**Classroom quadcopter kit**

**Who it is for**
- Technical schools and maker clubs that teach electronics by building and flying.
- They run the aircraft for years, crash them often and pay for every repair.

**Product**
- A small quadcopter kit with a 3D-printed frame, an Arduino as flight controller and open wiring that students can follow.
- Low-cost. 300 kits a year.

**Flight**
- 6 minutes of hover on a 3.7 V battery, because the schools own single-cell chargers.
- Full thrust at least 1.5 times the weight on a charged battery, with height still under control at the end of a flight.
- Flown from a phone over Bluetooth, up to 10 m away.

**Size and strength**
- Ready to fly, it stands on a shelf space 400 x 400 mm and 110 mm high.
- At most 150 g with battery.
- Survives a hard landing on one foot: 15 N upward.
- Indoors, dry, 10 to 35 °C.

**Must take these modules, unplugged without soldering**
- Arduino Nano: 43.2 x 17.8 mm, two rows of 15 pins, 15.24 mm apart.
- GY-521 motion sensor: 20.5 x 15.6 mm, 8 pins.
- HC-05 radio: 37 x 16 mm, 6 pins.
- Pin pitch is 2.54 mm on all three.

**Repair and safety**
- One damaged corner can be replaced with a screwdriver and a soldering iron, leaving the others alone.
- Parts that wear or break often can be bought openly.
- The battery comes out without tools.
- One switch makes the rotors dead, even with the USB lead plugged in.

**The maker**
- A small educational electronics workshop that prints its own parts.
- Its print bed is 200 x 200 mm.
- It can pay for one mould at most.

The designer's answer:

**What the brief asks of the rotors and the structure**

I size for 133 g. The pieces come to about 115 g, but densely printed walls and 6 g of wire can bring it that high. The weight is then 1.30 N, or 0.33 N a rotor in hover.

The structure's worst case is 15 N under one foot. The rotors' own thrust, about 0.5 N each, is small beside it.

**Large slow propellers or small fast ones**

| Choice | Option | Result |
|---|---|---|
| Drive | 65 mm propeller on the motor shaft | Ideal hover power 2.1 W a rotor; halves the flight time of a given cell |
| | 135 mm propeller on the motor shaft | 3.5 mN·m ÷ 0.6 mN·m/A = 5.8 A in hover; the motor stalls at 5.9 A |
| | **135 mm propeller, geared** | Ideal power 1.0 W; about 1.25 A a motor |
| Airframe | One print, rotor mounts included | 219 mm between axes + 28 mm = 247 mm; the bed is 200 mm |
| | Small hub with 6 mm tube arms, 0.75 mm wall | The tubes hold (128 MPa), but each hub joint takes 1.86 N·m |
| | **Printed body and arms, four separate pods** | 168 mm square on the bed; each joint takes 0.81 N·m |

The rotor axes lie on a 310 mm diagonal, so the turning propellers span 354 mm each way. The discs' inner edges are at radius 88 mm, clear of the electronics and the loose plugs.

**The gear stage**

Each motor is a brushed coreless type, 8.5 x 23 mm. A 10-tooth pinion drives a 59-tooth gear of module 0.3, giving 5.9 to 1 at 10.35 mm centres. Both gears, the shaft, propellers and caps are toy-quadcopter spares, so these can be bought openly.

- **Torque:** hover needs about 3.5 mN·m a rotor against 5 rated. Full throttle needs about 5.9, above the rating, so it is for short climbs. The drive's rated peak is 16.
- **Mesh:** the closest tooth tip clears the opposite root by 0.12 mm, so the centres may close by 0.1 mm.
- **Bearings:** two bronze bushes stand 21 mm apart, centre to centre. At full throttle the tooth force is 5.9 ÷ 8.85 = 0.67 N. With the pressure angle and the gear's overhang, the lower bush carries about 0.8 N, or 0.27 MPa at 0.5 m/s. Sintered bronze bears far more.
- **Retention:** a driver sleeve pressed on the shaft keeps the spindle in its pod with 0.2 mm end play. Two flats on it turn the propeller, and one screw holds propeller and cap down.

**One pod for all four corners**

The pod holds the motor and bushes, and is also the foot. I mould it: 1,200 a year justify the one mould, and the bores then repeat without reaming each pod. Two rotors turn each way, but only the propeller and the motor's wiring change with the hand.

A 28 mm ring surrounds the gears. Its inner radius of 12.7 mm clears the pinion, which reaches 12.2 mm. One curved leg on the outer side reaches the floor.

**The joint that gets replaced**

A 4 mm aluminium tube with a 0.75 mm wall joins each pod to its arm. From the arm's face to the foot is 54 mm, so 15 N x 54 mm = 0.81 N·m. Over a section modulus of 5.3 mm³ that is 153 MPa, against about 240 MPa yield.

The tube is glued and cross-pinned in the pod. A single screw from below holds it in the arm. The screw passes freely through the plastic and bites only in the tube, pulling it onto the bore's floor.

The screw's holes, 61 mm from the foot, cut the tube's modulus to about 2.85 mm³. If the screw alone held the tube down, they would take 0.91 N·m, or 320 MPa, and the tube would yield. The bore must fit closely enough for its roof to take the load first, or the tube must be larger.

**Arms and body**

At the arm's root the moment is 15 N x 124 mm = 1.86 N·m. The arm is a lattice box girder, 15 x 15.6 mm there and 10 x 10 mm at the tip. At the root its chords are 14.2 mm apart and carry about 131 N. The two upper chords have 5.4 mm² together, hence 24 MPa. Bending at the lattice joints raises this; I estimate 37 MPa, against about 45 MPa for PLA along its layers.

A landing on one corner also twists the body. Diagonal ties over and under the battery carry each arm's forces to the opposite arm.

**The battery under the boards**

The 600 mAh cell lies on foam in the body, under a strap, and slides out through a rear arch 19.4 mm wide. No board has to come off.

A separate tray lifts the main board 13 mm above the body, which leaves room for leads and solder joints. Printed with the body, its walls would stand over the open bay: they lie 30 mm from the centre, inside the rim at 33.5 mm.

**How each piece is made**

| Piece | Material | Process | What it asks of the shape |
|---|---|---|---|
| Frame | PLA | Filament printing | Flat underside, short bridges; tube bores drilled and reamed |
| Board tray | PLA | Filament printing | Flat underside |
| Sleeve, 4 | PLA | Filament printing | Printed on end, for a round bore |
| Stub, 4 | Aluminium 6061-T6 | Sawn tube, drilled, anodised | Plain tube, two cross holes |
| Pod, 4 | ABS | Injection moulding | 0.6° draft; slides for flanks and ends |
| Main board | FR4 | Etched, two layers | 55 mm square, 1.2 mm thick |
| Cell pad | Foam | Cut from adhesive sheet | Flat outline |

**Wiring that students can follow**

The three modules and four motor transistors plug into socket strips. The radio stands upright with its antenna on top. The slide switch turns off the main transistors of both supply rails, so USB power can't reach the motors.

Thin motor leads end in splices under tape at the arm tip. Heavier 24 AWG leads run on through the arm to a plug rated 3 A, against 2 A at full throttle. The cell's plug is rated 9 A, against about 8 A. The board's own tail to that plug is tied down, so that a pull doesn't reach the solder.

**Building and repairing it**

1. Press bushes and motor into each pod, and fit the spindle with its driver; add stub, pin and sleeve.
2. Solder the board.
3. Push the pods into the arms and drive four screws.
4. Fit pad, cell and strap, then tray, spacers and board.
5. Plug in transistors and modules; join, tape and tie the leads.
6. Plug in the cell to check each motor's direction, unplug it, fit the propellers, and plug in the cell last.

A damaged pod comes off by one screw and two splices.

**Check against the brief**

- **Shelf space:** met; 354 x 354 mm, 98 mm high.
- **Mass:** met as drawn, up to 133 g against 150; open until the missing parts named below are weighed.
- **Hover time:** to be tested. 0.6 Ah ÷ 5.2 A = 6.9 minutes to empty, so 6 minutes uses 87% of the charge.
- **Thrust:** to be tested. I estimate 1.65 times the weight on a charged cell and 1.25 times at 3.5 V. That last margin is thin.
- **Landing, 15 N:** to be tested. The stub may yield at its screw holes. The arm's 45 MPa is for room temperature; its margin at 35 °C must be worked out, and the chords thickened if it is gone. The pod and its glue need a drop test. A hand's full force on an arm is not covered.
- **Bluetooth, 10 m:** to be tested; the motors have no suppression capacitors, and each needs one if the link falters. The HC-05 works with Android phones, not iPhones, so each school needs an Android phone.
- **3.7 V battery, removed without tools:** met; unplug, unstrap, slide out.
- **Modules:** met; all three are socketed.
- **Corner repair:** met for a damaged pod, with an assembled spare whose two splices need soldering; missed for a broken arm, which takes a whole new frame. Each arm must become its own print, screwed to the body at its upper and lower chords. The 1.86 N·m that told against a tube in a small hub is there a load of 131 N, and the joint has to pass the drop test.
- **Open spares:** met for motors, gears, bushes and propellers; missed for the frame and for the pod with its stub and sleeve, which only the maker stocks. I publish their print files and the stub's drawing, so that a school can make them or have them made; a printed pod needs its bores reamed and has to pass the drop test too.
- **Rotors dead by one switch:** met by the circuit, as the switch turns off Q5, the motors' only feed. Q5, Q6, the fuses and the 5 V converter are specified but not modelled yet.
- **Indoor use, 10 to 35 °C:** to be tested at 10 °C, where a cold cell gives less voltage and thrust. At 35 °C PLA is still well below softening, though a hot car can soften it.
- **Print bed and one mould:** met; 168 mm square and the pod's mould.
- **Low cost:** not costed; parts, labour and the mould must be priced before release.
- **Years of use:** not shown; brush life and repeated hard landings must be tested.

Three dangers remain. The propellers have no guards; each needs one that keeps fingers out, within the 23 mm free on each side of the shelf space. The two hands of propeller are marked but can be swapped by mistake, so the controller must stop all motors if the aircraft tips at take-off, which the design doesn't specify yet. A blocked motor relies on firmware to cut it after 0.3 s, since the 10 A fuse guards only against shorts. Each motor needs its own cut-out that passes 2 A and opens at a stall without firmware, its delay to be tested.

**Bare blades keep it out of the classroom**

The separate arms, the guards, the motors' cut-outs and the supply parts named above (Q5, Q6, fuses and converter) are not in the model that follows, and all of them hold up release. Together they may add 13 g at most: 133 g x 1.65 ÷ 1.5 = 146 g. At 3.5 V that leaves 1.14 times the weight, and 6 minutes of hover at about 5.7 A uses 95% of the charge. Guards in the airflow and cut-outs in the motors' supply also cost thrust, which lowers the 13 g, so full thrust, height control and hover time must be tested at the new mass with all of them fitted.

design.py (build123d, millimetres) builds the pieces and their assembly, and ends with product, the parts list, where each made piece names the folder of its shop programs. Its other words: bodies: what moves as one, the first standing still; joins: how the copies of a body hold; joints: a tree, each at 0 in the pose drawn; holds_by: the pair that keeps a setting, or hand, or load; flexible: thin and springy; stops: copies that meet at the end of a range; couples: gears, screws, belts and cables; cables: drawn only; order: each copy with the way it comes from, and how far; show: about six seconds of the product at work; in_place: wound, tied or threaded where it sits; yearly: how many are made in a year; spec: the ratings, loads, sizes and flows of such a product; drives: what moves each axis; balances: it walks, flies, swims or balances. Part 1 of 2:

FILE: design.py
"""Geared brushed quadcopter kit: printed lattice frame, four moulded pods with bought gears and propellers, open Arduino stack."""

import math

from build123d import *


# Rotors: angle of the arm, hand seen from above (1 is anticlockwise), angle of the blades
ROTOR_RADIUS = 155
ROTORS = {1: (135, -1, 60), 2: (45, 1, -15), 3: (315, -1, 10), 4: (225, 1, 85)}

# Frame, from its flat underside
FRAME_Z = 22
CAGE, CAGE_H, RIM_W = 73, 15.6, 3
SILL_H, LINTEL_H, POST_W, POST_AT = 1.8, 2.4, 2.6, 11
ARCH_R, ARCH_RISE, BRIDGE = 3, 3.5, 10
ROOT_W, TIP_W, TIP_H, EDGE = 15, 10, 10, 0.6
ARM_ROOT, ARM_TIP = CAGE / math.sqrt(2) - ROOT_W / 2, 114
TRUSS_FROM, TRUSS_PITCH, TRUSS_BAYS = 47, 9, 6
TRUSS_TO = TRUSS_FROM + TRUSS_BAYS * TRUSS_PITCH
ARM_WALL, CHORD_H, CHORD_W, STRUT = 1.2, 1.2, 2, 1.2
TOP_CHORD_H, LAYER, LATTICE_R = 1.6, 0.3, 0.6  # the nozzle rounds the lattice's corners
ROOF_BARS = [(42, 45.5, 13.2), (54.5, 56.5, 12.9), (64, 66.5, 12), (71, 74, 11.7)]  # from, to and underside
ROOF_RIBS = [(45, 55.5, 13.5), (55.5, 65, 13.2)]
SOLE_W = 2.8  # the lower chords
TIP_PAD_L, TIP_PAD_W, TIP_PAD_TOP, DIMPLE_D, DIMPLE_DEPTH = 11, 6.4, 11.7, 3, 0.9
RECESS_Y, RECESS_Z = 3.4, (2.1, 5.1)  # back wall of the recess in each side of an arm's tip
STUB_SCREW_AT, STUB_SCREW_D, STUB_SCREW_L, STUB_SCREW_PILOT, STUB_SCREW_HOLE = 107.5, 1.7, 8, 1.35, 2
SHELF_FROM, SHELF_T, CORBEL_T, DOOR_W = 31.8, 2.4, 1.8, 9.2
PEG_AT, PEG_D, PEG_H = 27.4, 2, 1.8
BRACE_W, BRACE_H, FORK_W, PILLAR_AT, HAUNCH = 2.2, 2.1, 1.8, 16, 2.7  # the cage's cross bracing
PORTAL_AT, PORTAL_W, PORTAL_T, PORTAL_HAUNCH = 9.5, 2.4, 0.9, 3.9
TONGUE_W, STOP_W, STOP_H = 3, 8, 5.4

# Board tray
TRAY, TRAY_H, TRAY_WALL, TRAY_CHORD, TRAY_BAYS, TRAY_POST_D = 60, 9, 1.3, 1.2, 6, 5
LUG_W, LUG_REACH, LUG_H = 4, 34.5, 1.4
TRAY_Z = FRAME_Z + CAGE_H
BOLT_AT, BOLT_HOLE, BOLT_L, BOSS_D, SPACER_H, SPACER_D = 24.5, 2.2, 20, 5, 4, 4
TRAY_HOLE = 2.4  # ISO 273 medium for M2
PEG_SLOT_L, PEG_SLOT_W, PEG_SLOT_DEPTH, PEG_LEAD_IN = 3, 2.4, PEG_H + 0.6, 0.3

# Stub, sleeve and tape
STUB_Z, STUB_D, STUB_WALL, STUB_FROM, STUB_L = 26.5, 4, 0.75, 103, 35
STUB_BORE = 4.1  # takes drawn tube of 4 +-0.08, anodised
BORE_Z = STUB_Z - FRAME_Z + (STUB_BORE - STUB_D) / 2
SLEEVE_L, SLEEVE_W, SLEEVE_BORE, SLEEVE_SLOT = 8.5, 6.4, 4.2, (5.5, 2)
TAPE_W, TAPE_T = 7, 0.3
THIN_D, WIRE_D, CELL_WIRE_D = 0.7, 1.3, 1.8  # 30, 24 and 20 AWG
SHRINK_AT, SHRINK_D, SHRINK_L = (-11.5, -39, 27.6), 2.2, 5  # heat-shrink sleeve on the black lead of motor 3
WIRE_Y, WIRE_Z, WIRE_WAY = 2.4, STUB_Z + SLEEVE_W / 2 + WIRE_D / 2 + 0.05, 1.7

# Gear stage, from toy-quadcopter spares
MODULE, PINION_TEETH, GEAR_TEETH, SHIFT, BACKLASH, PRESSURE_ANGLE = 0.3, 10, 59, 0.4, 0.1, 20
DEDENDUM, PINION_ADDENDUM = 1.4, 0.85  # in modules; the mesh bears 0.1 either way on the centres
CENTRES, RATIO = MODULE * (PINION_TEETH + GEAR_TEETH) / 2, GEAR_TEETH / PINION_TEETH
GEAR_Z, GEAR_W, GEAR_RIM_D, GEAR_SPOKES, SPOKE_W = 11.8, 2, 14.5, 5, 1.2
GEAR_HUB_D, GEAR_HUB_Z, GEAR_BORE = 4.2, 9.8, 1.55
PINION_Z, PINION_L, PINION_BORE = 10.5, 3.9, 0.97

# Pod, from the floor, about the rotor's axis; +x points away from the body
DRAFT = 0.6
RING_D, RING_WALL, RING_Z, RING_TOP, RING_BEVEL = 28, 1.3, 12, 15, 0.3
LEG_ANGLE, LEG_FLARE, LEG_SILL, LEG_WINDOW_TOP, LEG_WINDOW_Y = 42, 3, 2, 10.8, (0.8, 7)
COLUMN_TOP, COLUMN_D, COLUMN_FOOT_D, COLUMN_STEP_Z, FLANGE_D, FLANGE_H = 38, 8, 6.8, 27, 9.2, 2
COLUMN_BORE, BUSH_SEAT, BUSH_RIB_D, BUSH_RIB_W = 3.4, 4.06, 3.94, 0.5
TUBE_D, TUBE_TOP, TUBE_BORE, TUBE_WINDOW_W, TUBE_WINDOW_Z, WEB_W = 11, 39, 8.66, 5, (18, 35), 2.6
MOTOR_Z, MOTOR_SEAT, MOTOR_RIB_W, MOTOR_RIB_L, FLOOR_HOLE = 16.4, 8.4, 0.7, 16, 4.2
SPOKE_UNDER, SPOKE_KNEE = 14.4, 9.6  # the spokes clear the gear by 0.6
DECK_W, DECK_T, GLUE_HOLE = 8.6, 1.4, 1.4
GUSSET_TOP, GUSSET_T, PIP_D, PIP_Z, PIP_REACH = 23, 1.3, 3, 23.5, 5.2
SOCKET_END = ARM_TIP + SLEEVE_L - ROTOR_RADIUS
SOCKET_W, SOCKET_H, COLLAR_L, SOCKET_WINDOW_L, CHANNEL_W, CHANNEL_RISE = 7.6, 6.8, 6.5, 9, 4.8, 1.4
SOCKET_FLOOR, SOCKET_BORE = STUB_FROM + STUB_L - ROTOR_RADIUS, 4.1
KNEE_L, KNEE_W, KNEE_SLOT_Z = 4.6, 3, (18, 20.8)
PIN_D, PIN_L, PIN_HOLE, PIN_X = 1.5, 8, 1.55, SOCKET_END + COLLAR_L / 2  # the pin clocks the pod on its stub

# Motor, bushes and shaft
MOTOR_D, MOTOR_L, END_CAP_L, MOTOR_SHAFT_D, MOTOR_SHAFT_OUT, TERMINAL_Y = 8.5, 23, 1.6, 1, 5.2, 2
MOTOR_KNURL_D, MOTOR_KNURL_L = 1.06, 2.5
BUSH_D, BUSH_BORE, BUSH_L = 4, 1.52, 2  # ISO 2795 bush 1.5 x 4 x 2
WASHER_D, WASHER_BORE, WASHER_T, END_PLAY = 4, 1.7, 0.3, 0.2
SHAFT_D, SHAFT_Z, SHAFT_TOP, SHAFT_CHAMFER, KNURL_D, KNURL_L, FLAT_L, FLAT_AT = 1.48, 10.8, 46, 0.2, 1.6, 3.4, 4, 0.5

# Propeller driver: pressed on until its bore meets the shaft's end, which sets the end play and keeps the spindle in the pod
DRIVER_Z, DRIVER_TOP, DRIVER_D, DRIVER_FLATS, DRIVER_FLAT_L, DRIVER_BORE = COLUMN_TOP + END_PLAY, 51.2, 3.6, 2.9, 4, 1.44
PROP_SCREW_D, PROP_SCREW_L, PROP_SCREW_PILOT, PROP_SCREW_HOLE = 1.4, 6, 1.1, 1.5

# Propeller; the rows are radius, chord, blade angle, thickness and height of the chord's middle
PROP_Z, STEM_D, PROP_PLAY = DRIVER_Z + 0.3, 5.3, 0.06
HUB_D, HUB_Z, HUB_BAND, HUB_TOP, HUB_POCKET = 12, 48.4, 2.8, 52.4, (5.2, 9.6, 2.2)
CAP_TOP, CAP_BORE, CAP_SEAT, CAP_WALL, CAP_LIP = 55, 3.3, 53.4, 0.7, 0.6  # seat, wall and lip
BLADE_LAND, BLADE_CAMBER = 0.35, 0.05
BLADE = [(5, 5.5, 15, 1.5, 50.9), (10, 9, 20, 1.3, 50.8), (18, 15.5, 22, 1, 50.6), (28, 19.5, 20, 0.8, 50.6), (40, 18.5, 16, 0.7, 51),
         (52, 15, 13, 0.6, 51.5), (60, 11.5, 11, 0.6, 51.9), (65, 7.5, 10, 0.5, 52.1), (67.4, 3, 10, 0.5, 52.2)]

# Main board and what stands on it, in the board's coordinates
BOARD, BOARD_T, BOARD_CORNER = 55, 1.2, 1.5
BOARD_Z = TRAY_Z + TRAY_H + SPACER_H
BOARD_TOP = BOARD_Z + BOARD_T
PITCH, PIN_SQUARE, PAD_HOLE, STRIP_H, HEADER_H, PIN_DEPTH, TAIL_L = 2.54, 0.64, 1, 8.5, 2.5, 6, 2.6  # 0.1 inch headers
MODULE_Z = BOARD_TOP + STRIP_H + HEADER_H
FET_X, FET_PITCH, FET_LIFT = -19, 14, 7
FET_Y = [(k - 1.5) * FET_PITCH for k in range(4)]
FET_W, FET_H, FET_CASE_H, FET_T, FET_TAB_T, FET_HOLE = 10, 15.6, 9.2, 4.5, 1.3, 3.6  # TO-220
NANO_AT, NANO, NANO_PINS, NANO_ROWS = (-1.3, -1), (17.8, 43.2, 1.6), 15, 15.24  # Arduino Nano
SENSOR_AT, SENSOR, SENSOR_PINS = (22.6, -7.5), (15.6, 20.5, 1.2), 8  # GY-521; placed by its pin row, VCC at the -y end
RADIO_AT, RADIO, RADIO_PINS, RADIO_MODULE = (16.4, 19), (16, 37, 1.2), 6, (13, 27, 0.8)  # HC-05; placed by its pin row
SWITCH_AT, BUS_AT, BUS_PINS, BUS_HOLE, SWITCH_HOLE = (26, -16.4), (26, -3), 4, 0.75, 0.8
SWITCH_BODY, SWITCH_TRAVEL, KNOB, KNOB_OUT = (3.7, 8.6, 4), 2, 1.8, 4
LAMPS, LAMP_HOLE = {"Red": ((-10.5, -25.2), 7), "Blue": ((19.5, -21.5), 2)}, 0.9  # place, and height of the flange
MOTOR_PAD_X, MOTOR_PAD_Y, MOTOR_PAD_HOLE = (-25.2, -22), {4: -14, 3: -3.8, 1: 3.8, 2: 14}, 0.9  # plus, minus
CELL_PAD_X, CELL_PAD_HOLE = (-15.8, -12.4), 1.2  # plus, minus
RELIEF_AT, RELIEF_SPAN, RELIEF_HOLE = (-13, 25), 6, 2.4  # the cell's tail is tied under the board through two holes

# Cell: it slides in through the rear arch, and its lead leaves that way
CELL, CELL_REAR, PAD, STRAP_W, STRAP_T, STRAP_AT = (18, 58, 7.4), CAGE / 2 - RIM_W, (18, 24, 1), 6, 0.8, 4.3
PAD_CORNER, TERRACE, GUARD = 2, (2.2, 1.2), (16, 0.8, 5.6)  # the pouch's sealed ledge, and the protection board on it
CELL_FRONT, CELL_Z = CELL_REAR - CELL[1], FRAME_Z + SILL_H + PAD[2]

# Plugs in the leads: pitch, the plug's grip and nose, and the in-line socket. JST XH for the motors, BT2.0 for the cell
XH, BT2 = (2.5, (4, 7.3, 5.7), (3.8, 5.8, 4.1), (12, 7.5, 5.8)), (2, (5, 6, 3.8), (4, 4.8, 2.6), (8, 6, 3.8))
PH_PITCH = 2
# Where each pair mates, the way from the plug to the socket, and the way across its pins
PLUGS = {1: ((-43, 10, 55), (0, 1, 0), (1, 0, 0)), 2: ((33.5, 30.5, 51), (-3, 1, 3), (1, 3, 0)), 3: ((-5, -29.8, 27.9), (1, 0, 0), (0, 0, -1)),
         4: ((-34.5, -23, 49.5), (0, 1, 0), (1, 0, 0)), "cell": ((1, 45, 48), (-1, 0, 0), (0, 1, 0))}  # the cell's pair hangs free behind the stack
TIES, TIE_W, TIE_T = {"Left": (4, 65, -1), "Right": (2, 54, -1)}, 2, 0.9  # rotor, radius, and the side of its leads
TIE_WIRE_Z = 26.2

LOW = (Align.CENTER, Align.CENTER, Align.MIN)
HIGH = (Align.CENTER, Align.CENTER, Align.MAX)
SLOPE = math.tan(math.radians(DRAFT))


def polar(radius, angle):
    return radius * math.cos(math.radians(angle)), radius * math.sin(math.radians(angle))


def row(count, pitch=PITCH):
    """Places of a row of pins about its middle."""
    return [(k - (count - 1) / 2) * pitch for k in range(count)]


def turned(*profile):
    """A body of revolution about z through the points (radius, z)."""
    with BuildPart() as body:
        with BuildSketch(Plane.XZ):
            Polygon(*profile, align=None)
        revolve(axis=Axis.Z)
    return body.part


# ---------------------------------------------------------------- frame

def arm_height(x):
    return CAGE_H + (TIP_H - CAGE_H) * (x - ARM_ROOT) / (ARM_TIP - ARM_ROOT)


def arm_half(x):
    return (ROOT_W + (TIP_W - ROOT_W) * (x - ARM_ROOT) / (ARM_TIP - ARM_ROOT)) / 2


def tapered(flank, near, far, floor):
    """A body that tapers as the arm does, from near to far and from floor up. The points of its flank run upward, measured from the arm's upper edge."""
    flank = [(arm_half(near) + y, arm_height(near) + z) for y, z in flank]
    way = Vector(far - near, arm_half(far) - arm_half(near), arm_height(far) - arm_height(near))
    with BuildPart() as body:
        with BuildSketch(Plane.YZ.offset(near)):
            Polygon((-1, -1), (flank[0][0], -1), *flank, (-1, flank[-1][1]), align=None)
        extrude(amount=way.length, dir=way.normalized())
        split(bisect_by=Plane.XY.offset(floor))
        split(bisect_by=Plane.XZ, keep=Keep.BOTTOM)
        mirror(about=Plane.XZ)
    return body.part


def warren(start, pitch, bays, low, high, strut):
    """The triangular openings of a Warren truss; low and high give the inner edges of its chords along it."""
    openings, inset = [], strut * 0.58
    for k in range(2 * bays - 1):
        x = start + (k + 1) * pitch / 2
        half, floor, ceiling = pitch / 2 - inset, low(x), high(x + pitch / 2)
        drop = (ceiling - floor) * inset / (pitch / 2)
        openings.append([(x - half, ceiling), (x, floor + drop), (x + half, ceiling)] if k % 2 else [(x - half, floor), (x + half, floor), (x, ceiling - drop)])
    return openings


def arm_room():
    """The girder's room. It is open on top between two chords that widen at 45 degrees; the cross bars and middle ribs
    that span it have level undersides, which print as bridges."""
    with BuildPart() as room:
        add(tapered([(-ARM_WALL, -TOP_CHORD_H), (-CHORD_W, CHORD_W - ARM_WALL - TOP_CHORD_H), (-CHORD_W, 1)], ARM_ROOT - 1, TRUSS_TO, CHORD_H))
        for members, width in ((ROOF_BARS, 2 * ROOT_W), (ROOF_RIBS, STRUT)):
            for near, far, under in members:
                with Locations((near, 0, under)):
                    Box(far - near, width, CAGE_H, align=(Align.MIN, Align.CENTER, Align.MIN), mode=Mode.SUBTRACT)
    return room.part


def truss_arm():
    """One arm along +x: a tapered box girder with a solid tip for the stub."""
    with BuildPart() as arm:
        add(tapered([(0, -EDGE), (-EDGE, 0)], ARM_ROOT, ARM_TIP, 0))
        add(arm_room(), mode=Mode.SUBTRACT)
        with BuildSketch(Plane.XZ) as sides:
            for opening in warren(TRUSS_FROM, TRUSS_PITCH, TRUSS_BAYS, lambda x: CHORD_H + LAYER, lambda x: (arm_height(x) - TOP_CHORD_H) // LAYER * LAYER, STRUT):
                Polygon(*opening, align=None)
            fillet(sides.vertices(), LATTICE_R)
        extrude(amount=ROOT_W, both=True, mode=Mode.SUBTRACT)
        # Lattice of the underside
        with BuildSketch() as underside:
            for opening in warren(ARM_ROOT + 1, 2 * TRUSS_PITCH, TRUSS_BAYS // 2, lambda x: -1, lambda x: 1, 2 * STRUT):
                Polygon(*[(x, side * (arm_half(x) - SOLE_W)) for x, side in opening], align=None)
            fillet(underside.vertices(), LATTICE_R)
        extrude(amount=CHORD_H + 0.1, mode=Mode.SUBTRACT)
        # Tip: a pad on top, and a recess in each side
        with Locations((STUB_SCREW_AT, 0, TIP_PAD_TOP)):
            Box(TIP_PAD_L, TIP_PAD_W, TIP_PAD_TOP - TIP_H + 1, align=HIGH)
        with BuildSketch(Plane.YZ.offset(STUB_SCREW_AT)):
            Polygon((RECESS_Y, RECESS_Z[0]), (TIP_W, RECESS_Z[0]), (TIP_W, RECESS_Z[1] + TIP_W - RECESS_Y), (RECESS_Y, RECESS_Z[1]), align=None)  # sloping roof
            mirror(about=Plane.YZ)
        extrude(amount=TIP_PAD_L / 2 - 0.5, both=True, mode=Mode.SUBTRACT)
        # Bore for the stub, and ways for the two leads
        with Locations(Plane.YZ.offset(ARM_TIP)):
            with Locations((0, BORE_Z)):
                CounterSinkHole(STUB_BORE / 2, STUB_BORE / 2 + 0.3, ARM_TIP - TRUSS_TO + 0.5, 90)
            with Locations((-WIRE_Y, WIRE_Z - FRAME_Z - 0.1), (WIRE_Y, WIRE_Z - FRAME_Z - 0.1)):
                Box(WIRE_WAY, WIRE_WAY, ARM_TIP - TRUSS_TO + 0.5, align=HIGH, mode=Mode.SUBTRACT)
        # The cross screw bites in the stub alone, and so clamps it on the bore's floor whatever the play
        with Locations((STUB_SCREW_AT, 0, TIP_PAD_TOP)):
            CounterBoreHole(STUB_SCREW_HOLE / 2, DIMPLE_D / 2, DIMPLE_DEPTH, TIP_PAD_TOP)
    return arm.part


def octagon(inset):
    half, corner = CAGE / 2 - inset, (ARM_ROOT - inset) * math.sqrt(2)
    cut = corner - half
    return [(half, -cut), (half, cut), (cut, half), (-cut, half), (-half, cut), (-half, -cut), (-cut, -half), (cut, -half)]


def corner_shelf():
    """Two corbels inside a corner of the cage, along +x, and the shelf that they carry for the tray's screw."""
    wall, under = ARM_ROOT - RIM_W, CAGE_H - SHELF_T
    with BuildPart() as shelf:
        with BuildSketch(Plane.XZ.offset(-DOOR_W / 2), Plane.XZ.offset(DOOR_W / 2 + CORBEL_T)):
            Polygon((SHELF_FROM, under), (wall + 1, under - (wall + 1 - SHELF_FROM)), (wall + 1, under), align=None)
        extrude(amount=-CORBEL_T)
        with Locations((SHELF_FROM, 0, under)):
            Box(wall + 1 - SHELF_FROM, DOOR_W + 2 * CORBEL_T, SHELF_T, align=(Align.MIN, Align.CENTER, Align.MIN))
        # The screw's hole begins as a slot and a square, one layer each, which print as bridges
        with Locations((BOLT_AT * math.sqrt(2), 0, under)):
            Box(BOLT_HOLE + LAYER, DOOR_W, LAYER, align=LOW, mode=Mode.SUBTRACT)
            Box(BOLT_HOLE + LAYER, BOLT_HOLE + LAYER, 2 * LAYER, align=LOW, mode=Mode.SUBTRACT)
            Cylinder(BOLT_HOLE / 2, SHELF_T, align=LOW, mode=Mode.SUBTRACT)
        with Locations((PEG_AT * math.sqrt(2), 0, CAGE_H)):
            Cylinder(PEG_D / 2, PEG_H, align=LOW)
        chamfer(shelf.faces().sort_by(Axis.Z)[-1].edges(), 0.4)
    return shelf.part


def cross_brace():
    """Half a diagonal of the cage, along +x. It carries the arm's chords on to the opposite arm, over and under the cell, so that the cage
    can't twist. The lower tie forks round the board's nut; a pillar holds up the upper one and guides the cell."""
    inner, outer, under = PILLAR_AT - BRACE_W / 2, PILLAR_AT + BRACE_W / 2, CAGE_H - BRACE_H
    wall, spread = ARM_ROOT - RIM_W / 2, ROOT_W / 2 - FORK_W / 2
    with BuildPart() as brace:
        with BuildSketch(Plane.XZ):
            Polygon((0, 0), (outer, 0), (outer, under - HAUNCH), (outer + HAUNCH, under), (SHELF_FROM + 0.5, under), (SHELF_FROM + 0.5, CAGE_H), (0, CAGE_H), (0, under + LAYER),
                    (inner - HAUNCH - LAYER, under + LAYER), (inner, under - HAUNCH), (inner, SILL_H), (0, SILL_H), align=None)
        extrude(amount=BRACE_W / 2, both=True)
        with BuildSketch():
            Polygon((PILLAR_AT, -FORK_W / 2), (wall, spread - FORK_W / 2), (wall, spread + FORK_W / 2), (PILLAR_AT, FORK_W / 2), align=None)
            mirror(about=Plane.XZ)
        extrude(amount=SILL_H)
    return brace.part


def half_portal():
    """Half the portal over the cell, along +x, with a rail to its two pillars. The upper ties cross on it, so that no bridge is longer than 12."""
    inner, outer, under = PORTAL_AT, PORTAL_AT + ARM_WALL, CAGE_H - BRACE_H
    with BuildPart() as portal:
        with BuildSketch(Plane.XZ):
            Polygon((PAD[0] / 2, 0), (outer, 0), (outer, under + PORTAL_T), (0, under + PORTAL_T), (0, under), (inner - PORTAL_HAUNCH, under), (inner, under - PORTAL_HAUNCH),
                    (inner, SILL_H), (PAD[0] / 2, SILL_H), align=None)
        extrude(amount=PORTAL_W / 2, both=True)
        with Locations((outer, 0, under)):
            Box(PORTAL_T, 2 * outer, PORTAL_T, align=(Align.MAX, Align.CENTER, Align.MIN))
    return portal.part


def make_frame():
    arm, shelf, brace, portal = truss_arm(), corner_shelf(), cross_brace(), half_portal()
    clear_h, side_end = CAGE_H - SILL_H - LINTEL_H, octagon(RIM_W)[1][1] - 0.8
    jamb, crown = POST_AT - POST_W / 2, CAGE_H - LINTEL_H
    with BuildPart() as frame:
        with BuildSketch():
            Polygon(*octagon(0), align=None)
            Polygon(*octagon(RIM_W), align=None, mode=Mode.SUBTRACT)
        extrude(amount=CAGE_H)
        chamfer([e for e in frame.faces().sort_by(Axis.Z)[-1].outer_wire().edges() if e.length > 2 * ROOT_W], EDGE)
        # Three openings in each side, the middle one arched, and a door into each arm
        with BuildSketch(Plane.XZ, Plane.YZ) as openings:
            Polygon((-jamb, SILL_H), (jamb, SILL_H), (jamb, crown - ARCH_RISE), (BRIDGE / 2, crown), (-BRIDGE / 2, crown), (-jamb, crown - ARCH_RISE), align=None)  # straight haunches
            fillet(openings.vertices().group_by(Axis.Y)[-2], ARCH_R)
            for side in (-1, 1):
                with Locations((side * (side_end + POST_AT + POST_W / 2) / 2, SILL_H)):
                    Rectangle(side_end - POST_AT - POST_W / 2, clear_h, align=(Align.CENTER, Align.MIN))
        extrude(amount=CAGE, both=True, mode=Mode.SUBTRACT)
        with PolarLocations(ARM_ROOT - RIM_W / 2, 4, 45):
            with Locations((0, 0, SILL_H)):
                Box(RIM_W + 1, DOOR_W, clear_h, align=LOW, mode=Mode.SUBTRACT)
        # Floor of the cell's bay, and a tongue that carries its front stop
        with BuildSketch():
            Rectangle(PAD[0], PAD[1])
            Rectangle(PAD[0] - 4, PAD[1] - 5, mode=Mode.SUBTRACT)
            with Locations((0, 1 - PAD[1] / 2)):
                Rectangle(TONGUE_W, (CAGE - PAD[1]) / 2, align=(Align.CENTER, Align.MAX))
        extrude(amount=SILL_H)
        with Locations((0, CELL_FRONT, 0)):
            Box(STOP_W, ARM_WALL, STOP_H, align=(Align.CENTER, Align.MAX, Align.MIN))
        with PolarLocations(0, 4, 45):
            add(arm)
            add(shelf)
            add(brace)
        with PolarLocations(0, 2):
            add(portal)
    return frame.part


def make_board_tray():
    post = (TRAY - TRAY_POST_D) / 2
    span = TRAY - 2 * TRAY_POST_D
    with BuildPart() as tray:
        with BuildSketch():
            RectangleRounded(TRAY, TRAY, TRAY_POST_D / 2)
            Rectangle(TRAY - 2 * TRAY_WALL, TRAY - 2 * TRAY_WALL, mode=Mode.SUBTRACT)
            with GridLocations(2 * post, 2 * post, 2, 2):
                Circle(TRAY_POST_D / 2)
            with GridLocations(2 * BOLT_AT, 2 * BOLT_AT, 2, 2):
                Circle(BOSS_D / 2)
        extrude(amount=TRAY_H)
        with BuildSketch(*[Rot(0, 0, angle) * Plane.XZ.offset(TRAY / 2).location for angle in (0, 90, 180, 270)]):
            for opening in warren(-span / 2, span / TRAY_BAYS, TRAY_BAYS, lambda x: LUG_H + 0.2, lambda x: TRAY_H - TRAY_CHORD, STRUT):
                Polygon(*opening, align=None)
        extrude(amount=-TRAY_WALL, mode=Mode.SUBTRACT)
        # Lugs that lie on the cage's rim, over its posts
        with PolarLocations(0, 4):
            with Locations((LUG_REACH, -POST_AT), (LUG_REACH, POST_AT)):
                Box(LUG_REACH - TRAY / 2 + TRAY_WALL, LUG_W, LUG_H, align=(Align.MAX, Align.CENTER, Align.MIN))
        with GridLocations(2 * BOLT_AT, 2 * BOLT_AT, 2, 2):
            Cylinder(TRAY_HOLE / 2, TRAY_H, align=LOW, mode=Mode.SUBTRACT)
        # Slots along the diagonals take the frame's pegs: their sides centre the tray, and their length takes up the two prints' shrinkage
        with BuildSketch():
            with PolarLocations(PEG_AT * math.sqrt(2), 4, 45):
                SlotOverall(PEG_SLOT_L, PEG_SLOT_W)
        extrude(amount=PEG_SLOT_DEPTH, mode=Mode.SUBTRACT)
        chamfer(tray.edges(Select.LAST).group_by(Axis.Z)[0], PEG_LEAD_IN)
    return tray.part


def make_stub():
    with BuildPart() as stub:
        with BuildSketch(Plane.YZ):
            Circle(STUB_D / 2)
            Circle(STUB_D / 2 - STUB_WALL, mode=Mode.SUBTRACT)
        extrude(amount=STUB_L)
        with Locations((STUB_SCREW_AT - STUB_FROM, 0, 0)):
            Cylinder(STUB_SCREW_PILOT / 2, 2 * STUB_D, mode=Mode.SUBTRACT)
        with Locations((ROTOR_RADIUS + PIN_X - STUB_FROM, 0, 0)):
            Cylinder(PIN_D / 2 + 0.025, 2 * STUB_D, rotation=(90, 0, 0), mode=Mode.SUBTRACT)
    return stub.part


def make_sleeve():
    with BuildPart() as sleeve:
        with BuildSketch(Plane.YZ):
            RectangleRounded(SLEEVE_W, SLEEVE_W, 0.5)
            Circle(SLEEVE_BORE / 2, mode=Mode.SUBTRACT)
        extrude(amount=SLEEVE_L)
        with BuildSketch(Plane.XZ):
            with Locations((SLEEVE_L / 2, 0)):
                SlotOverall(*SLEEVE_SLOT)
        extrude(amount=SLEEVE_W, both=True, mode=Mode.SUBTRACT)
    return sleeve.part


def make_tape_band():
    """Tape over the two splices, stuck to the sleeve's sides."""
    low, high = SLEEVE_SLOT[1] / 2 + 0.2, SLEEVE_W / 2 + WIRE_D + 0.15
    with BuildPart() as tape:
        with BuildSketch(Plane.YZ):
            RectangleRounded(SLEEVE_W + 2 * TAPE_T, 2 * (high + TAPE_T), 0.6 + TAPE_T)
            RectangleRounded(SLEEVE_W, 2 * high, 0.6, mode=Mode.SUBTRACT)
        extrude(amount=TAPE_W / 2, both=True)
        split(bisect_by=Plane.XY.offset(low))
    return tape.part


# ---------------------------------------------------------------- pod

def motor_pocket(top):
    """The motor's room from its floor to top, less four crush ribs that grip the can."""
    with BuildPart() as ribs:
        with BuildSketch(Plane.XZ.rotated((0, 0, 45)), Plane.XZ.rotated((0, 0, -45))):
            Polygon((-MOTOR_RIB_W / 2, 0), (MOTOR_RIB_W / 2, 0), (MOTOR_RIB_W / 2 - SLOPE * MOTOR_RIB_L, MOTOR_RIB_L), (SLOPE * MOTOR_RIB_L - MOTOR_RIB_W / 2, MOTOR_RIB_L), align=None)
        extrude(amount=TUBE_D / 2, both=True)
        add(turned((0, 0), (MOTOR_SEAT / 2, 0), (MOTOR_SEAT / 2, MOTOR_RIB_L - 1.5), (TUBE_BORE / 2 + 0.3, MOTOR_RIB_L - 0.2), (TUBE_BORE / 2 + 0.3, MOTOR_RIB_L), (0, MOTOR_RIB_L)), mode=Mode.SUBTRACT)
    with BuildPart() as pocket:
        with Locations((-CENTRES, 0, MOTOR_Z)):
            Cone(TUBE_BORE / 2, TUBE_BORE / 2 + SLOPE * (top - MOTOR_Z), top - MOTOR_Z, align=LOW)
            add(ribs.part, mode=Mode.SUBTRACT)
    return pocket.part


def floor_hole():
    """The pinion's way through the floor of the motor's pocket."""
    with BuildPart() as hole:
        with Locations((-CENTRES, 0, MOTOR_Z)):
            Cone(FLOOR_HOLE / 2 + 0.1, FLOOR_HOLE / 2, MOTOR_Z - RING_TOP + 1, align=HIGH)
    return hole.part


def column_bore(way):
    """A bush seat with four crush ribs, and half of the bore behind it: the upper for way = 1, the lower for -1."""
    middle = (RING_TOP + COLUMN_TOP) / 2
    end = COLUMN_TOP if way > 0 else RING_TOP
    seat = end - way * BUSH_L
    with BuildPart() as ribs:
        with BuildSketch(Plane.XY.offset(seat)):
            with PolarLocations(0, 4, 45):
                Rectangle(COLUMN_FOOT_D / 2, BUSH_RIB_W, align=(Align.MIN, Align.CENTER))
            Circle(BUSH_RIB_D / 2, mode=Mode.SUBTRACT)
        extrude(amount=way * (BUSH_L - 0.4))
    with BuildPart() as bore:
        add(turned((0, middle), (COLUMN_BORE / 2 - SLOPE * abs(seat - middle), middle), (COLUMN_BORE / 2, seat), (BUSH_SEAT / 2, seat),
                   (BUSH_SEAT / 2 + 2 * SLOPE * BUSH_L, end - way * 0.3), (BUSH_SEAT / 2 + 0.3, end), (0, end)))
        add(ribs.part, mode=Mode.SUBTRACT)
    return bore.part


def ring_room(low):
    """The drafted room inside the ring and the leg, from low up."""
    radius = RING_D / 2 - RING_WALL
    return turned((0, low), (radius + SLOPE * (RING_Z - low), low), (radius - SLOPE * (RING_TOP - RING_Z), RING_TOP), (0, RING_TOP))


def socket_bore():
    """The stub's drafted seat, which leaves room for its glue."""
    depth = SOCKET_FLOOR - SOCKET_END
    mouth = SOCKET_BORE / 2 + SLOPE * depth
    with BuildPart() as bore:
        with Locations(Plane.YZ.offset(SOCKET_END) * Pos(0, STUB_Z)):
            Cone(mouth, SOCKET_BORE / 2, depth, align=LOW)
            Cone(mouth + 0.3, mouth - 0.1, 0.4, align=LOW)
    return bore.part


def lead_channel(top):
    """The trough on the socket, from its floor to top, and the hole in it by which the stub is glued."""
    near, far = SOCKET_END - 2, -CENTRES - TUBE_D / 2 - 1
    with BuildPart() as channel:
        with BuildSketch(Plane.XY.offset(STUB_Z + SLEEVE_W / 2)):
            with Locations(((near + far) / 2, 0)):
                RectangleRounded(far - near, CHANNEL_W, 1)
        extrude(amount=top - STUB_Z - SLEEVE_W / 2, taper=-1)
        with Locations((PIN_X, 0, STUB_Z + SLEEVE_W / 2)):
            Cone(GLUE_HOLE / 2 - 0.05, GLUE_HOLE / 2, (SLEEVE_W - STUB_D) / 2 + 0.3, align=HIGH)
    return channel.part


def make_pod():
    outer, inner = RING_D / 2, RING_D / 2 - RING_WALL
    tube_x = -CENTRES - TUBE_D / 2
    edge = polar(outer, LEG_ANGLE)[0]
    with BuildPart() as beside_leg:
        for y in (0, outer + 1):
            with BuildSketch(Plane.XZ.offset(y)) as side_view:
                under, end = RING_Z + RING_BEVEL * y / outer, edge - 1 + RING_BEVEL * y / outer
                Polygon((-outer - 1, -1), (end + 0.6, -1), (end, under), (-outer - 1, under), align=None)
                fillet(side_view.vertices().group_by(Axis.Y)[-1].sort_by(Axis.X)[-1], LEG_FLARE)
        loft()
        mirror(about=Plane.XZ)
    with BuildPart() as pod:
        # Landing ring, and the leg that is left of its skirt, with two windows
        add(turned((inner - 1, 0), (outer, 0), (outer, RING_TOP - RING_BEVEL), (inner - 0.1, RING_TOP), (inner - 1, RING_TOP)))
        # The ring's bevel is filled where the motor tube stands on it
        with BuildSketch(Plane.XY.offset(RING_TOP - 2 * RING_BEVEL)):
            Circle(outer)
            with Locations((-CENTRES, 0)):
                Circle(TUBE_D / 2, mode=Mode.INTERSECT)
        extrude(amount=2 * RING_BEVEL)
        add(ring_room(-1), mode=Mode.SUBTRACT)
        add(beside_leg.part, mode=Mode.SUBTRACT)
        with BuildSketch(Plane.YZ):
            for side in (-1, 1):
                with Locations((side * sum(LEG_WINDOW_Y) / 2, (LEG_SILL + LEG_WINDOW_TOP) / 2)):
                    RectangleRounded(LEG_WINDOW_Y[1] - LEG_WINDOW_Y[0], LEG_WINDOW_TOP - LEG_SILL, 0.8)
        extrude(amount=outer + 1, mode=Mode.SUBTRACT)
        # Rotor column, motor tube and the web between them
        add(turned((0, RING_TOP), (COLUMN_FOOT_D / 2, RING_TOP), (COLUMN_FOOT_D / 2, COLUMN_STEP_Z - 1), (COLUMN_D / 2, COLUMN_STEP_Z), (COLUMN_D / 2, COLUMN_TOP - FLANGE_H - 0.4),
                   (FLANGE_D / 2, COLUMN_TOP - FLANGE_H), (FLANGE_D / 2, COLUMN_TOP - 0.3), (FLANGE_D / 2 - 0.3, COLUMN_TOP), (0, COLUMN_TOP)))
        with Locations((-CENTRES, 0, RING_TOP)):
            Cylinder(TUBE_D / 2, TUBE_TOP - RING_TOP, align=LOW)
        with Locations((0, 0, RING_TOP)):
            Box(CENTRES, WEB_W, COLUMN_TOP - RING_TOP, align=(Align.MAX, Align.CENTER, Align.MIN))
        # Deck between the column's flange and the motor tube
        with BuildSketch(Plane.YZ):
            Polygon((0, COLUMN_TOP - DECK_T - 0.2), (DECK_W / 2, COLUMN_TOP - DECK_T), (DECK_W / 2, COLUMN_TOP), (0, COLUMN_TOP), align=None)
            mirror(about=Plane.YZ)
        extrude(amount=CENTRES, dir=(-1, 0, 0))
        # Three spokes, which thin toward the ring, and a pip over each side spoke
        with BuildPart(mode=Mode.PRIVATE) as spoke:
            with BuildSketch(Plane.XZ):
                Polygon((2.5, RING_TOP), (3.5, RING_TOP), (4.5, SPOKE_UNDER), (SPOKE_KNEE, SPOKE_UNDER), (SPOKE_KNEE + 1.2, RING_Z + 1), (inner + 0.3, RING_Z + 0.6),
                        (inner + 0.3, RING_TOP - RING_BEVEL), (inner - 0.4, RING_TOP + 1), (2.5, GUSSET_TOP), align=None)
            extrude(amount=GUSSET_T, both=True)
            with BuildSketch():
                Polygon((0, -GUSSET_T / 2 - 0.1), (outer, -GUSSET_T / 2 + 0.1), (outer, GUSSET_T / 2 - 0.1), (0, GUSSET_T / 2 + 0.1), align=None)
            extrude(amount=COLUMN_TOP, mode=Mode.INTERSECT)
        with PolarLocations(0, 3, -90, 270):
            add(spoke.part)
        with Locations((0, 0, PIP_Z)):
            Cylinder(PIP_D / 2, 2 * PIP_REACH, rotation=(90, 0, 0))
        # Socket for the stub, and the slotted knee under it
        low, high, half = STUB_Z - SOCKET_H / 2, STUB_Z + SOCKET_H / 2 + CHANNEL_RISE, SOCKET_W / 2
        with BuildSketch(Plane.YZ.offset(SOCKET_END)) as section:
            Polygon((0, low - 0.1), (half, low), (half, high), (0, high + 0.1), (-half, high), (-half, low), align=None)
            fillet([v for v in section.vertices() if abs(v.X) > 1], 0.7)
        extrude(amount=-CENTRES - 3.5 - SOCKET_END)
        with BuildSketch(Plane.XZ):
            Polygon((tube_x - KNEE_L, low + 0.5), (tube_x - KNEE_L, RING_TOP + 1.5), (tube_x - 1, RING_TOP), (tube_x + 1, RING_TOP), (tube_x + 1, low + 0.5), align=None)
            with Locations(*[(tube_x - KNEE_L / 2 + 0.3, z) for z in KNEE_SLOT_Z]):
                SlotOverall(KNEE_L - 1.8, 1.3, mode=Mode.SUBTRACT)
        extrude(amount=KNEE_W / 2, both=True)
        for cutter in (motor_pocket(TUBE_TOP), floor_hole(), column_bore(1), column_bore(-1), socket_bore(), lead_channel(TUBE_TOP)):
            add(cutter, mode=Mode.SUBTRACT)
        # Windows on the motor and on the stub, and the cross pin's hole
        with BuildSketch(Plane.XZ):
            with Locations((-CENTRES, sum(TUBE_WINDOW_Z) / 2)):
                RectangleRounded(TUBE_WINDOW_W, TUBE_WINDOW_Z[1] - TUBE_WINDOW_Z[0], 0.6)
            with Locations((PIN_X, STUB_Z)):
                Circle(PIN_HOLE / 2)
        extrude(amount=TUBE_D, both=True, mode=Mode.SUBTRACT)
        with BuildSketch(Plane.YZ.offset(SOCKET_END + COLLAR_L)):
            for side in (-1, 1):
                Polygon((side, STUB_Z - 1.5), (side * (half + 0.2), STUB_Z - 2.4), (side * (half + 0.2), STUB_Z + 2.4), (side, STUB_Z + 1.5), align=None)
        extrude(amount=SOCKET_WINDOW_L, dir=(1, 0, 0), mode=Mode.SUBTRACT)
    return pod.part


# ---------------------------------------------------------------- bought parts of the drive

def toothed(teeth, shift, addendum):
    """The outline of an involute gear with a tooth on +x."""
    alpha, pitch = math.radians(PRESSURE_ANGLE), MODULE * teeth / 2
    base, tip, root = pitch * math.cos(alpha), pitch + MODULE * (addendum + shift), pitch - MODULE * (DEDENDUM - shift)
    half = (MODULE * (math.pi / 2 + 2 * shift * math.tan(alpha)) - BACKLASH / 2) / (2 * pitch) + math.tan(alpha) - alpha
    start = max(base, root)
    flank = [(r, math.degrees(half - math.tan(a := math.acos(base / r)) + a)) for r in (start, (start + tip) / 2, tip)]
    foot = (root, flank[0][1])
    with BuildSketch() as outline:
        with BuildLine():
            for k in range(teeth):
                angle, step = 360 * k / teeth, 360 / teeth
                for side in (-1, 1):
                    ThreePointArc(*[polar(r, angle + side * a) for r, a in flank])
                    if root < base:
                        Line(polar(root, angle + side * foot[1]), polar(start, angle + side * foot[1]))
                Line(polar(tip, angle - flank[2][1]), polar(tip, angle + flank[2][1]))
                Line(polar(root, angle + foot[1]), polar(root, angle + step - foot[1]))
        make_face()
    return outline.sketch


def make_gear():
    teeth, hub_top = toothed(GEAR_TEETH, -SHIFT, 1), RING_TOP - WASHER_T
    with BuildPart() as gear:
        with BuildSketch(Plane.XY.offset(GEAR_Z)):
            add(teeth)
            Circle(GEAR_RIM_D / 2, mode=Mode.SUBTRACT)
            with PolarLocations(0, GEAR_SPOKES):
                Rectangle(GEAR_RIM_D / 2 + 0.3, SPOKE_W, align=(Align.MIN, Align.CENTER))
        extrude(amount=GEAR_W)
        add(turned((0, GEAR_HUB_Z), (GEAR_HUB_D / 2 - 0.3, GEAR_HUB_Z), (GEAR_HUB_D / 2, GEAR_Z), (GEAR_HUB_D / 2, GEAR_Z + GEAR_W), (GEAR_HUB_D / 2 - 0.3, hub_top), (0, hub_top)))
        with Locations((0, 0, hub_top)):
            CounterSinkHole(GEAR_BORE / 2, GEAR_BORE / 2 + 0.3, hub_top - SHAFT_Z, 90)
    return gear.part


def make_pinion():
    teeth, top = toothed(PINION_TEETH, SHIFT, PINION_ADDENDUM), PINION_Z + PINION_L
    with BuildPart() as pinion:
        with BuildSketch(Plane.XY.offset(PINION_Z)):
            add(teeth)
        extrude(amount=PINION_L)
        with Locations((0, 0, top)):
            CounterSinkHole(PINION_BORE / 2, PINION_BORE / 2 + 0.15, top - MOTOR_Z + MOTOR_SHAFT_OUT, 90)
    return pinion.part


def make_rotor_shaft():
    """Knurled for the gear, with a flat for the driver."""
    with BuildPart() as shaft:
        Cylinder(SHAFT_D / 2, SHAFT_TOP - SHAFT_Z, align=LOW)
        Cylinder(KNURL_D / 2, KNURL_L, align=LOW)
        circles = shaft.edges().filter_by(GeomType.CIRCLE).sort_by(Axis.Z)
        chamfer([circles[0], circles[-1]], SHAFT_CHAMFER)
        with Locations((0, FLAT_AT, SHAFT_TOP - SHAFT_Z)):
            Box(SHAFT_D, SHAFT_D, FLAT_L, align=(Align.CENTER, Align.MIN, Align.MAX), mode=Mode.SUBTRACT)
    return shaft.part


def driver_form(play):
    """The driver's outside, larger by play across: round below, with two flats above."""
    with BuildPart() as form:
        with Locations((0, 0, DRIVER_Z)):
            Cylinder((DRIVER_D + play) / 2, DRIVER_TOP - DRIVER_Z, align=LOW)
        with BuildSketch(Plane.YZ):
            flat, foot = (DRIVER_FLATS + play) / 2, DRIVER_TOP - DRIVER_FLAT_L + 5 * play
            Polygon((flat, foot), (flat + 1, foot - 1), (flat + 1, DRIVER_TOP), (flat, DRIVER_TOP), align=None)
            mirror(about=Plane.YZ)
        extrude(amount=DRIVER_D, both=True, mode=Mode.SUBTRACT)
    return form.part


def make_propeller_driver():
    with BuildPart() as d_bore:
        add(turned((0, DRIVER_Z), (DRIVER_BORE / 2 + 0.3, DRIVER_Z), (DRIVER_BORE / 2, DRIVER_Z + 0.3), (DRIVER_BORE / 2, SHAFT_TOP), (0, SHAFT_TOP)))
        with Locations((0, FLAT_AT, SHAFT_TOP)):
            Box(SHAFT_D, SHAFT_D, FLAT_L - 0.5, align=(Align.CENTER, Align.MIN, Align.MAX), mode=Mode.SUBTRACT)
    with BuildPart() as driver:
        add(driver_form(0))
        chamfer(driver.faces().sort_by(Axis.Z)[-1].edges(), 0.3)
        add(d_bore.part, mode=Mode.SUBTRACT)
        with Locations((0, 0, DRIVER_TOP)):
            CounterSinkHole(PROP_SCREW_PILOT / 2, PROP_SCREW_HOLE / 2, DRIVER_TOP - CAP_SEAT + PROP_SCREW_L + 0.6, 90)
    return driver.part


def blade_line(station, hand, rise):
    """Trailing edge, middle and leading edge of a blade's mean line in the y-z plane, all raised by rise."""
    _, chord, angle, _, height = station
    dy, dz = polar(chord / 2, angle)
    return [(-hand * dy, height - dz + rise), (0, height + BLADE_CAMBER * chord + rise), (hand * dy, height + dz + rise)]


def propeller(hand):
    """Two blades that lift when they turn anticlockwise (hand = 1) or clockwise (-1). The hub seats on the driver's top, and its flats carry the torque."""
    with BuildPart() as blade:
        for station in BLADE:
            back, face = blade_line(station, hand, BLADE_LAND / 2), blade_line(station, hand, -BLADE_LAND / 2)
            swell = (station[3] - BLADE_LAND) / 2
            with BuildSketch(Plane.YZ.offset(station[0])):
                with BuildLine():
                    Spline(back[0], (0, back[1][1] + swell), back[2])
                    Line(back[2], face[2])
                    Spline(face[2], (0, face[1][1] - swell), face[0])
                    Line(face[0], back[0])
                make_face()
        loft()
    band, stem_top = HUB_TOP - HUB_BAND, STEM_D / 2 + SLOPE * (HUB_Z - PROP_Z)
    boss, pocket, depth = HUB_POCKET
    with BuildPart() as prop:
        with BuildSketch(Plane.XZ):
            with BuildLine():
                Polyline((HUB_D / 2, band), (HUB_D / 2, HUB_TOP), (pocket / 2, HUB_TOP), (pocket / 2, HUB_TOP - CAP_LIP - 0.2), (pocket / 2 - 0.6, HUB_TOP - depth),
                         (boss / 2 + 0.1, HUB_TOP - depth), (boss / 2, HUB_TOP), (PROP_SCREW_HOLE / 2, HUB_TOP), (PROP_SCREW_HOLE / 2, PROP_Z + 1.4),
                         (DRIVER_D / 2 + 0.35, PROP_Z), (STEM_D / 2, PROP_Z), (stem_top, HUB_Z))
                RadiusArc((stem_top, HUB_Z), (HUB_D / 2, band), -HUB_D / 2)
            make_face()
        revolve(axis=Axis.Z)
        add(driver_form(PROP_PLAY), mode=Mode.SUBTRACT)
        with PolarLocations(0, 2):
            add(blade.part)
    return prop.part


def make_propeller_cw():
    return propeller(-1)


def make_propeller_ccw():
    return propeller(1)


def make_propeller_cap():
    """Its lip centres it in the hub, and the propeller's screw lies in its well."""
    rim, bore, hole, lip = HUB_D / 2, CAP_BORE / 2, PROP_SCREW_HOLE / 2, HUB_POCKET[1] / 2 - 0.05
    with BuildPart() as cap:
        with BuildSketch(Plane.XZ):
            with BuildLine():
                Polyline((bore + 0.8, CAP_TOP), (bore, CAP_TOP), (bore, CAP_SEAT), (hole, CAP_SEAT), (hole, HUB_TOP), (bore + CAP_WALL, HUB_TOP), (bore + CAP_WALL, CAP_TOP - CAP_WALL),
                         (lip - CAP_WALL, CAP_TOP - 2 * CAP_WALL), (lip - CAP_WALL, HUB_TOP - CAP_LIP), (lip - 0.3, HUB_TOP - CAP_LIP), (lip, HUB_TOP - CAP_LIP + 0.3), (lip, HUB_TOP),
                         (rim, HUB_TOP), (rim, HUB_TOP + 0.5))
                ThreePointArc((rim, HUB_TOP + 0.5), (rim - 1.5, CAP_TOP - 0.7), (bore + 0.8, CAP_TOP))
            make_face()
        revolve(axis=Axis.Z)
    return cap.part


def make_motor_can():
    """Steel shell, with the sleeve and tubular magnet that stand inside the winding; the front face is z = 0."""
    r, top, bore = MOTOR_D / 2, MOTOR_L - END_CAP_L, MOTOR_SHAFT_D / 2 + 0.02
    return turned((bore, 0), (r - 0.3, 0), (r, 0.3), (r, top), (r - 0.4, top), (r - 0.4, 0.6), (1.2, 0.6), (1.2, 2.5), (3, 2.5), (3, 17), (bore, 17),
                  (bore, 15), (0.8, 15), (0.8, 2), (bore, 2))


def make_motor_armature():
    """Shaft with a straight knurl for the pinion, commutator and cup winding."""
    r = MOTOR_SHAFT_D / 2
    with BuildPart() as armature:
        add(turned((0, -MOTOR_SHAFT_OUT), (r - 0.1, -MOTOR_SHAFT_OUT), (r, 0.1 - MOTOR_SHAFT_OUT), (r, 17.2), (1.2, 17.2), (1.2, 17.6), (3.2, 17.6), (3.2, 1.5), (3.65, 1.5), (3.65, 18.8),
                   (1, 18.8), (1, 21), (r, 21), (r, 21.8), (0, 21.8)))
        with BuildSketch(Plane.XY.offset(0.4 - MOTOR_SHAFT_OUT)):
            Polygon(*[polar(MOTOR_KNURL_D / 2 if k % 2 else r - 0.02, 15 * k) for k in range(24)], align=None)
        extrude(amount=MOTOR_KNURL_L)
    return armature.part


def make_motor_end_cap():
    r, top = MOTOR_D / 2 - 0.05, MOTOR_L - END_CAP_L
    with BuildPart() as cap:
        add(turned((0, 21.9), (0.7, 21.9), (0.7, 21.2), (2.6, 21.2), (2.6, top - 1.4), (r - 0.35, top - 1.4), (r - 0.35, top), (r, top), (r, MOTOR_L - 0.3), (r - 0.3, MOTOR_L), (0, MOTOR_L)))
        with Locations((0, 0, MOTOR_L)):
            Cylinder(1.1, 0.4, align=LOW)
            with Locations((-0.6, -TERMINAL_Y), (-0.6, TERMINAL_Y)):
                Box(2, 1.2, 1, align=LOW)
    return cap.part


def ring(outer, bore, height):
    with BuildPart() as part:
        Cylinder(outer / 2, height, align=LOW)
        Hole(bore / 2)
    return part.part


def make_bush():
    with BuildPart() as bush:
        add(ring(BUSH_D, BUSH_BORE, BUSH_L))
        chamfer(bush.edges().filter_by(GeomType.CIRCLE).group_by(SortBy.RADIUS)[-1], 0.15)
    return bush.part


def make_thrust_washer():
    return ring(WASHER_D, WASHER_BORE, WASHER_T)


def make_spacer():
    return ring(SPACER_D, BOLT_HOLE, SPACER_H)


def make_cross_pin():
    with BuildPart() as pin:
        Cylinder(PIN_D / 2, PIN_L, align=LOW)
        chamfer(pin.edges().filter_by(GeomType.CIRCLE), 0.15)
    return pin.part


def pan_screw(d, length, head_d, head_h, point):
    with BuildPart() as screw:
        Cylinder(head_d / 2, head_h, align=LOW)
        fillet(screw.edges().sort_by(Axis.Z)[-1], head_h / 2)
        add(turned((0, -length), (point[0] / 2, -length), (d / 2, point[1] - length), (d / 2, 0), (0, 0)))
        with Locations((0, 0, head_h)):
            with PolarLocations(0, 2, 0, 180):
                Box(0.55 * head_d, 0.12 * head_d, 0.6 * head_h, align=HIGH, mode=Mode.SUBTRACT)
    return screw.part


def make_stub_screw():
    return pan_screw(STUB_SCREW_D, STUB_SCREW_L, 3.2, 1.4, (0.3, 1.36))


def make_propeller_screw():
    return pan_screw(PROP_SCREW_D, PROP_SCREW_L, 2.7, 1.16, (0.3, 1.12))


def make_board_screw():
    return pan_screw(2, BOLT_L, 4, 1.6, (1.5, 0.24))


def make_board_nut():
    with BuildPart() as nut:
        with BuildSketch():
            RegularPolygon(2, 6, major_radius=False)
            Circle(1, mode=Mode.SUBTRACT)
        extrude(amount=1.6)
    return nut.part

# ---------------------------------------------------------------- main board and its parts

def board_holes():
    """(x, y, diameter) of the mounting holes and of the holes for strips, lamps, switch, leads and tie."""
    holes = [(x * BOLT_AT, y * BOLT_AT, BOLT_HOLE) for x in (-1, 1) for y in (-1, 1)]
    holes += [(FET_X + x, y, PAD_HOLE) for y in FET_Y for x in row(3)]
    holes += [(NANO_AT[0] + x, NANO_AT[1] + y, PAD_HOLE) for x in row(2, NANO_ROWS) for y in row(NANO_PINS)]
    holes += [(SENSOR_AT[0], SENSOR_AT[1] + y, PAD_HOLE) for y in row(SENSOR_PINS)]
    holes += [(RADIO_AT[0] + x, RADIO_AT[1], PAD_HOLE) for x in row(RADIO_PINS)]
    holes += [(SWITCH_AT[0], SWITCH_AT[1] + y, SWITCH_HOLE) for y in row(3)]
    holes += [(BUS_AT[0], BUS_AT[1] + y, BUS_HOLE) for y in row(BUS_PINS, PH_PITCH)]
    holes += [(at[0] + x, at[1], LAMP_HOLE) for at, _ in LAMPS.values() for x in row(2)]
    holes += [(x, y, MOTOR_PAD_HOLE) for y in MOTOR_PAD_Y.values() for x in MOTOR_PAD_X]
    holes += [(RELIEF_AT[0] + x, RELIEF_AT[1], RELIEF_HOLE) for x in row(2, RELIEF_SPAN)]
    return holes + [(x, 0, CELL_PAD_HOLE) for x in CELL_PAD_X]


def make_main_board():
    holes = board_holes()
    with BuildPart() as board:
        with BuildSketch():
            RectangleRounded(BOARD, BOARD, BOARD_CORNER)
            for size in sorted({d for _, _, d in holes}):
                with Locations(*[(x, y) for x, y, d in holes if d == size]):
                    Circle(size / 2, mode=Mode.SUBTRACT)
        extrude(amount=BOARD_T)
    return board.part


def socket_strip(pins):
    """A 0.1 inch socket strip along x, standing on z = 0."""
    with BuildPart() as strip:
        Box(pins * PITCH + 0.4, PITCH - 0.1, STRIP_H, align=LOW)
        with GridLocations(PITCH, 0, pins, 1):
            Box(PIN_SQUARE, 0.4, TAIL_L, align=HIGH)
            with Locations((0, 0, STRIP_H)):
                Box(PIN_SQUARE - 0.02, PIN_SQUARE - 0.02, PIN_DEPTH + 0.4, align=HIGH, mode=Mode.SUBTRACT)
    return strip.part


def make_transistor_socket():
    return socket_strip(3)


def make_controller_socket():
    return socket_strip(NANO_PINS)


def make_sensor_socket():
    return socket_strip(SENSOR_PINS)


def make_radio_socket():
    return socket_strip(RADIO_PINS)


def make_transistor_tab():
    """TO-220 lead frame: the tab faces -y, the leads stand on y = 0, and the case begins at z = 0."""
    back = -2.7
    with BuildPart() as tab:
        with BuildSketch(Plane.XZ.offset(-back)):
            shoulder = FET_CASE_H - 0.5
            Polygon((-4, 0.8), (4, 0.8), (4, shoulder), (FET_W / 2, shoulder + 0.5), (FET_W / 2, FET_H - 1.8), (FET_W / 2 - 1.8, FET_H), (1.8 - FET_W / 2, FET_H),
                    (-FET_W / 2, FET_H - 1.8), (-FET_W / 2, shoulder + 0.5), (-4, shoulder), align=None)
            with Locations((0, FET_H - 2.9)):
                Circle(FET_HOLE / 2, mode=Mode.SUBTRACT)
        extrude(amount=-FET_TAB_T)
        with Locations((0, back, 1.4)):
            Box(2 * PITCH + 1.3, PIN_SQUARE / 2 - back, 1, align=(Align.CENTER, Align.MIN, Align.MIN))
        with GridLocations(PITCH, 0, 3, 1):
            Box(PIN_SQUARE, PIN_SQUARE, FET_LIFT + PIN_DEPTH, align=HIGH)
            with Locations((0, 0, 1.4)):
                Box(1.3, PIN_SQUARE, 5, align=HIGH)
    return tab.part


def make_transistor_case():
    tab = make_transistor_tab()
    with BuildPart() as case:
        with Locations((0, -2.65, 0)):
            Box(FET_W + 0.1, FET_T - 0.05, FET_CASE_H, align=(Align.CENTER, Align.MIN, Align.MIN))
        chamfer(case.faces().sort_by(Axis.Y)[-1].edges(), 0.3)
        add(tab, mode=Mode.SUBTRACT)
    return case.part


def pin_header(pins, board_t):
    """A 0.1 inch pin header along x under a module whose underside is z = 0."""
    with BuildPart() as header:
        Box(pins * PITCH, PITCH - 0.1, HEADER_H, align=HIGH)
        with GridLocations(PITCH, 0, pins, 1):
            Box(PIN_SQUARE, PIN_SQUARE, HEADER_H + PIN_DEPTH, align=HIGH)
            Box(PIN_SQUARE, PIN_SQUARE, board_t, align=LOW)
            with Locations((0, 0, board_t)):
                Cone(0.9, 0.3, 1.1, align=LOW)
    return header.part


def make_controller_header():
    return pin_header(NANO_PINS, NANO[2])


def make_sensor_header():
    return pin_header(SENSOR_PINS, SENSOR[2])


def make_controller_board():
    w, length, t = NANO
    with BuildPart() as board:
        with BuildSketch():
            Rectangle(w, length)
            with GridLocations(NANO_ROWS, PITCH, 2, NANO_PINS):
                Circle(PAD_HOLE / 2, mode=Mode.SUBTRACT)
            with GridLocations(NANO_ROWS, (NANO_PINS + 1) * PITCH, 2, 2):
                Circle(0.7, mode=Mode.SUBTRACT)
            with Locations((0, length / 2 - 2.6)):
                with GridLocations(PITCH, PITCH, 3, 2):
                    Circle(PAD_HOLE / 2, mode=Mode.SUBTRACT)
        extrude(amount=t)
        # Lamps and resonator above, USB bridge and regulator below
        with Locations((0, 12.5, t)):
            with GridLocations(2.4, 0, 4, 1):
                Box(1.3, 2, 0.8, align=LOW)
        with Locations((3.8, 2.6, t)):
            Box(3.2, 1.3, 1, align=LOW)
        with Locations((0, -8, 0)):
            Box(4, 10, 1.5, align=HIGH)
        with Locations((0, 12, 0)):
            Box(6.5, 3.5, 1.6, align=HIGH)
    return board.part


def make_controller_chip():
    with BuildPart() as chip:
        Box(7, 7, 1.1, align=LOW)
        with PolarLocations(3.5, 4):
            with GridLocations(0, 0.8, 1, 8):
                Box(2, 0.4, 0.5, align=LOW)
    return chip.part


def make_usb_socket():
    """USB Mini-B receptacle; its mouth faces -y."""
    with BuildPart() as socket:
        Box(7.7, 9.2, 3.9, align=(Align.CENTER, Align.MIN, Align.MIN))
        with BuildSketch(Plane.XZ):
            Polygon((-2.9, 0.4), (2.9, 0.4), (3.45, 1.8), (3.45, 3.5), (-3.45, 3.5), (-3.45, 1.8), align=None)
            with Locations((0, 2.3)):
                Rectangle(4.4, 1, mode=Mode.SUBTRACT)
        extrude(amount=-6, mode=Mode.SUBTRACT)
    return socket.part


def make_reset_button():
    with BuildPart() as button:
        Box(6, 3.6, 1.6, align=LOW)
        Box(2.6, 1.3, 2.3, align=LOW)
    return button.part


def make_sensor_board():
    """The pin row lies on x = 0, and the board reaches toward -x."""
    w, length, t = SENSOR
    with BuildPart() as board:
        with BuildSketch():
            with Locations((PITCH / 2 - w / 2, 0)):
                RectangleRounded(w, length, 0.8)
            with GridLocations(0, PITCH, 1, SENSOR_PINS):
                Circle(PAD_HOLE / 2, mode=Mode.SUBTRACT)
            with Locations((4 - w, -7.6), (4 - w, 7.6)):
                Circle(1.5, mode=Mode.SUBTRACT)
        extrude(amount=t)
        with Locations(*[(x, y, t) for x in (-3.4, -5.6) for y in (-7, -4.4, 4.4, 7)], (-12, -2.5, t)):
            Box(0.9, 1.7, 0.7, align=LOW)
        with Locations((-12, 1.8, t)):
            Box(1.7, 3, 1.2, align=LOW)
    return board.part


def make_sensor_chip():
    with BuildPart() as chip:
        Box(4, 4, 0.9, align=LOW)
    return chip.part
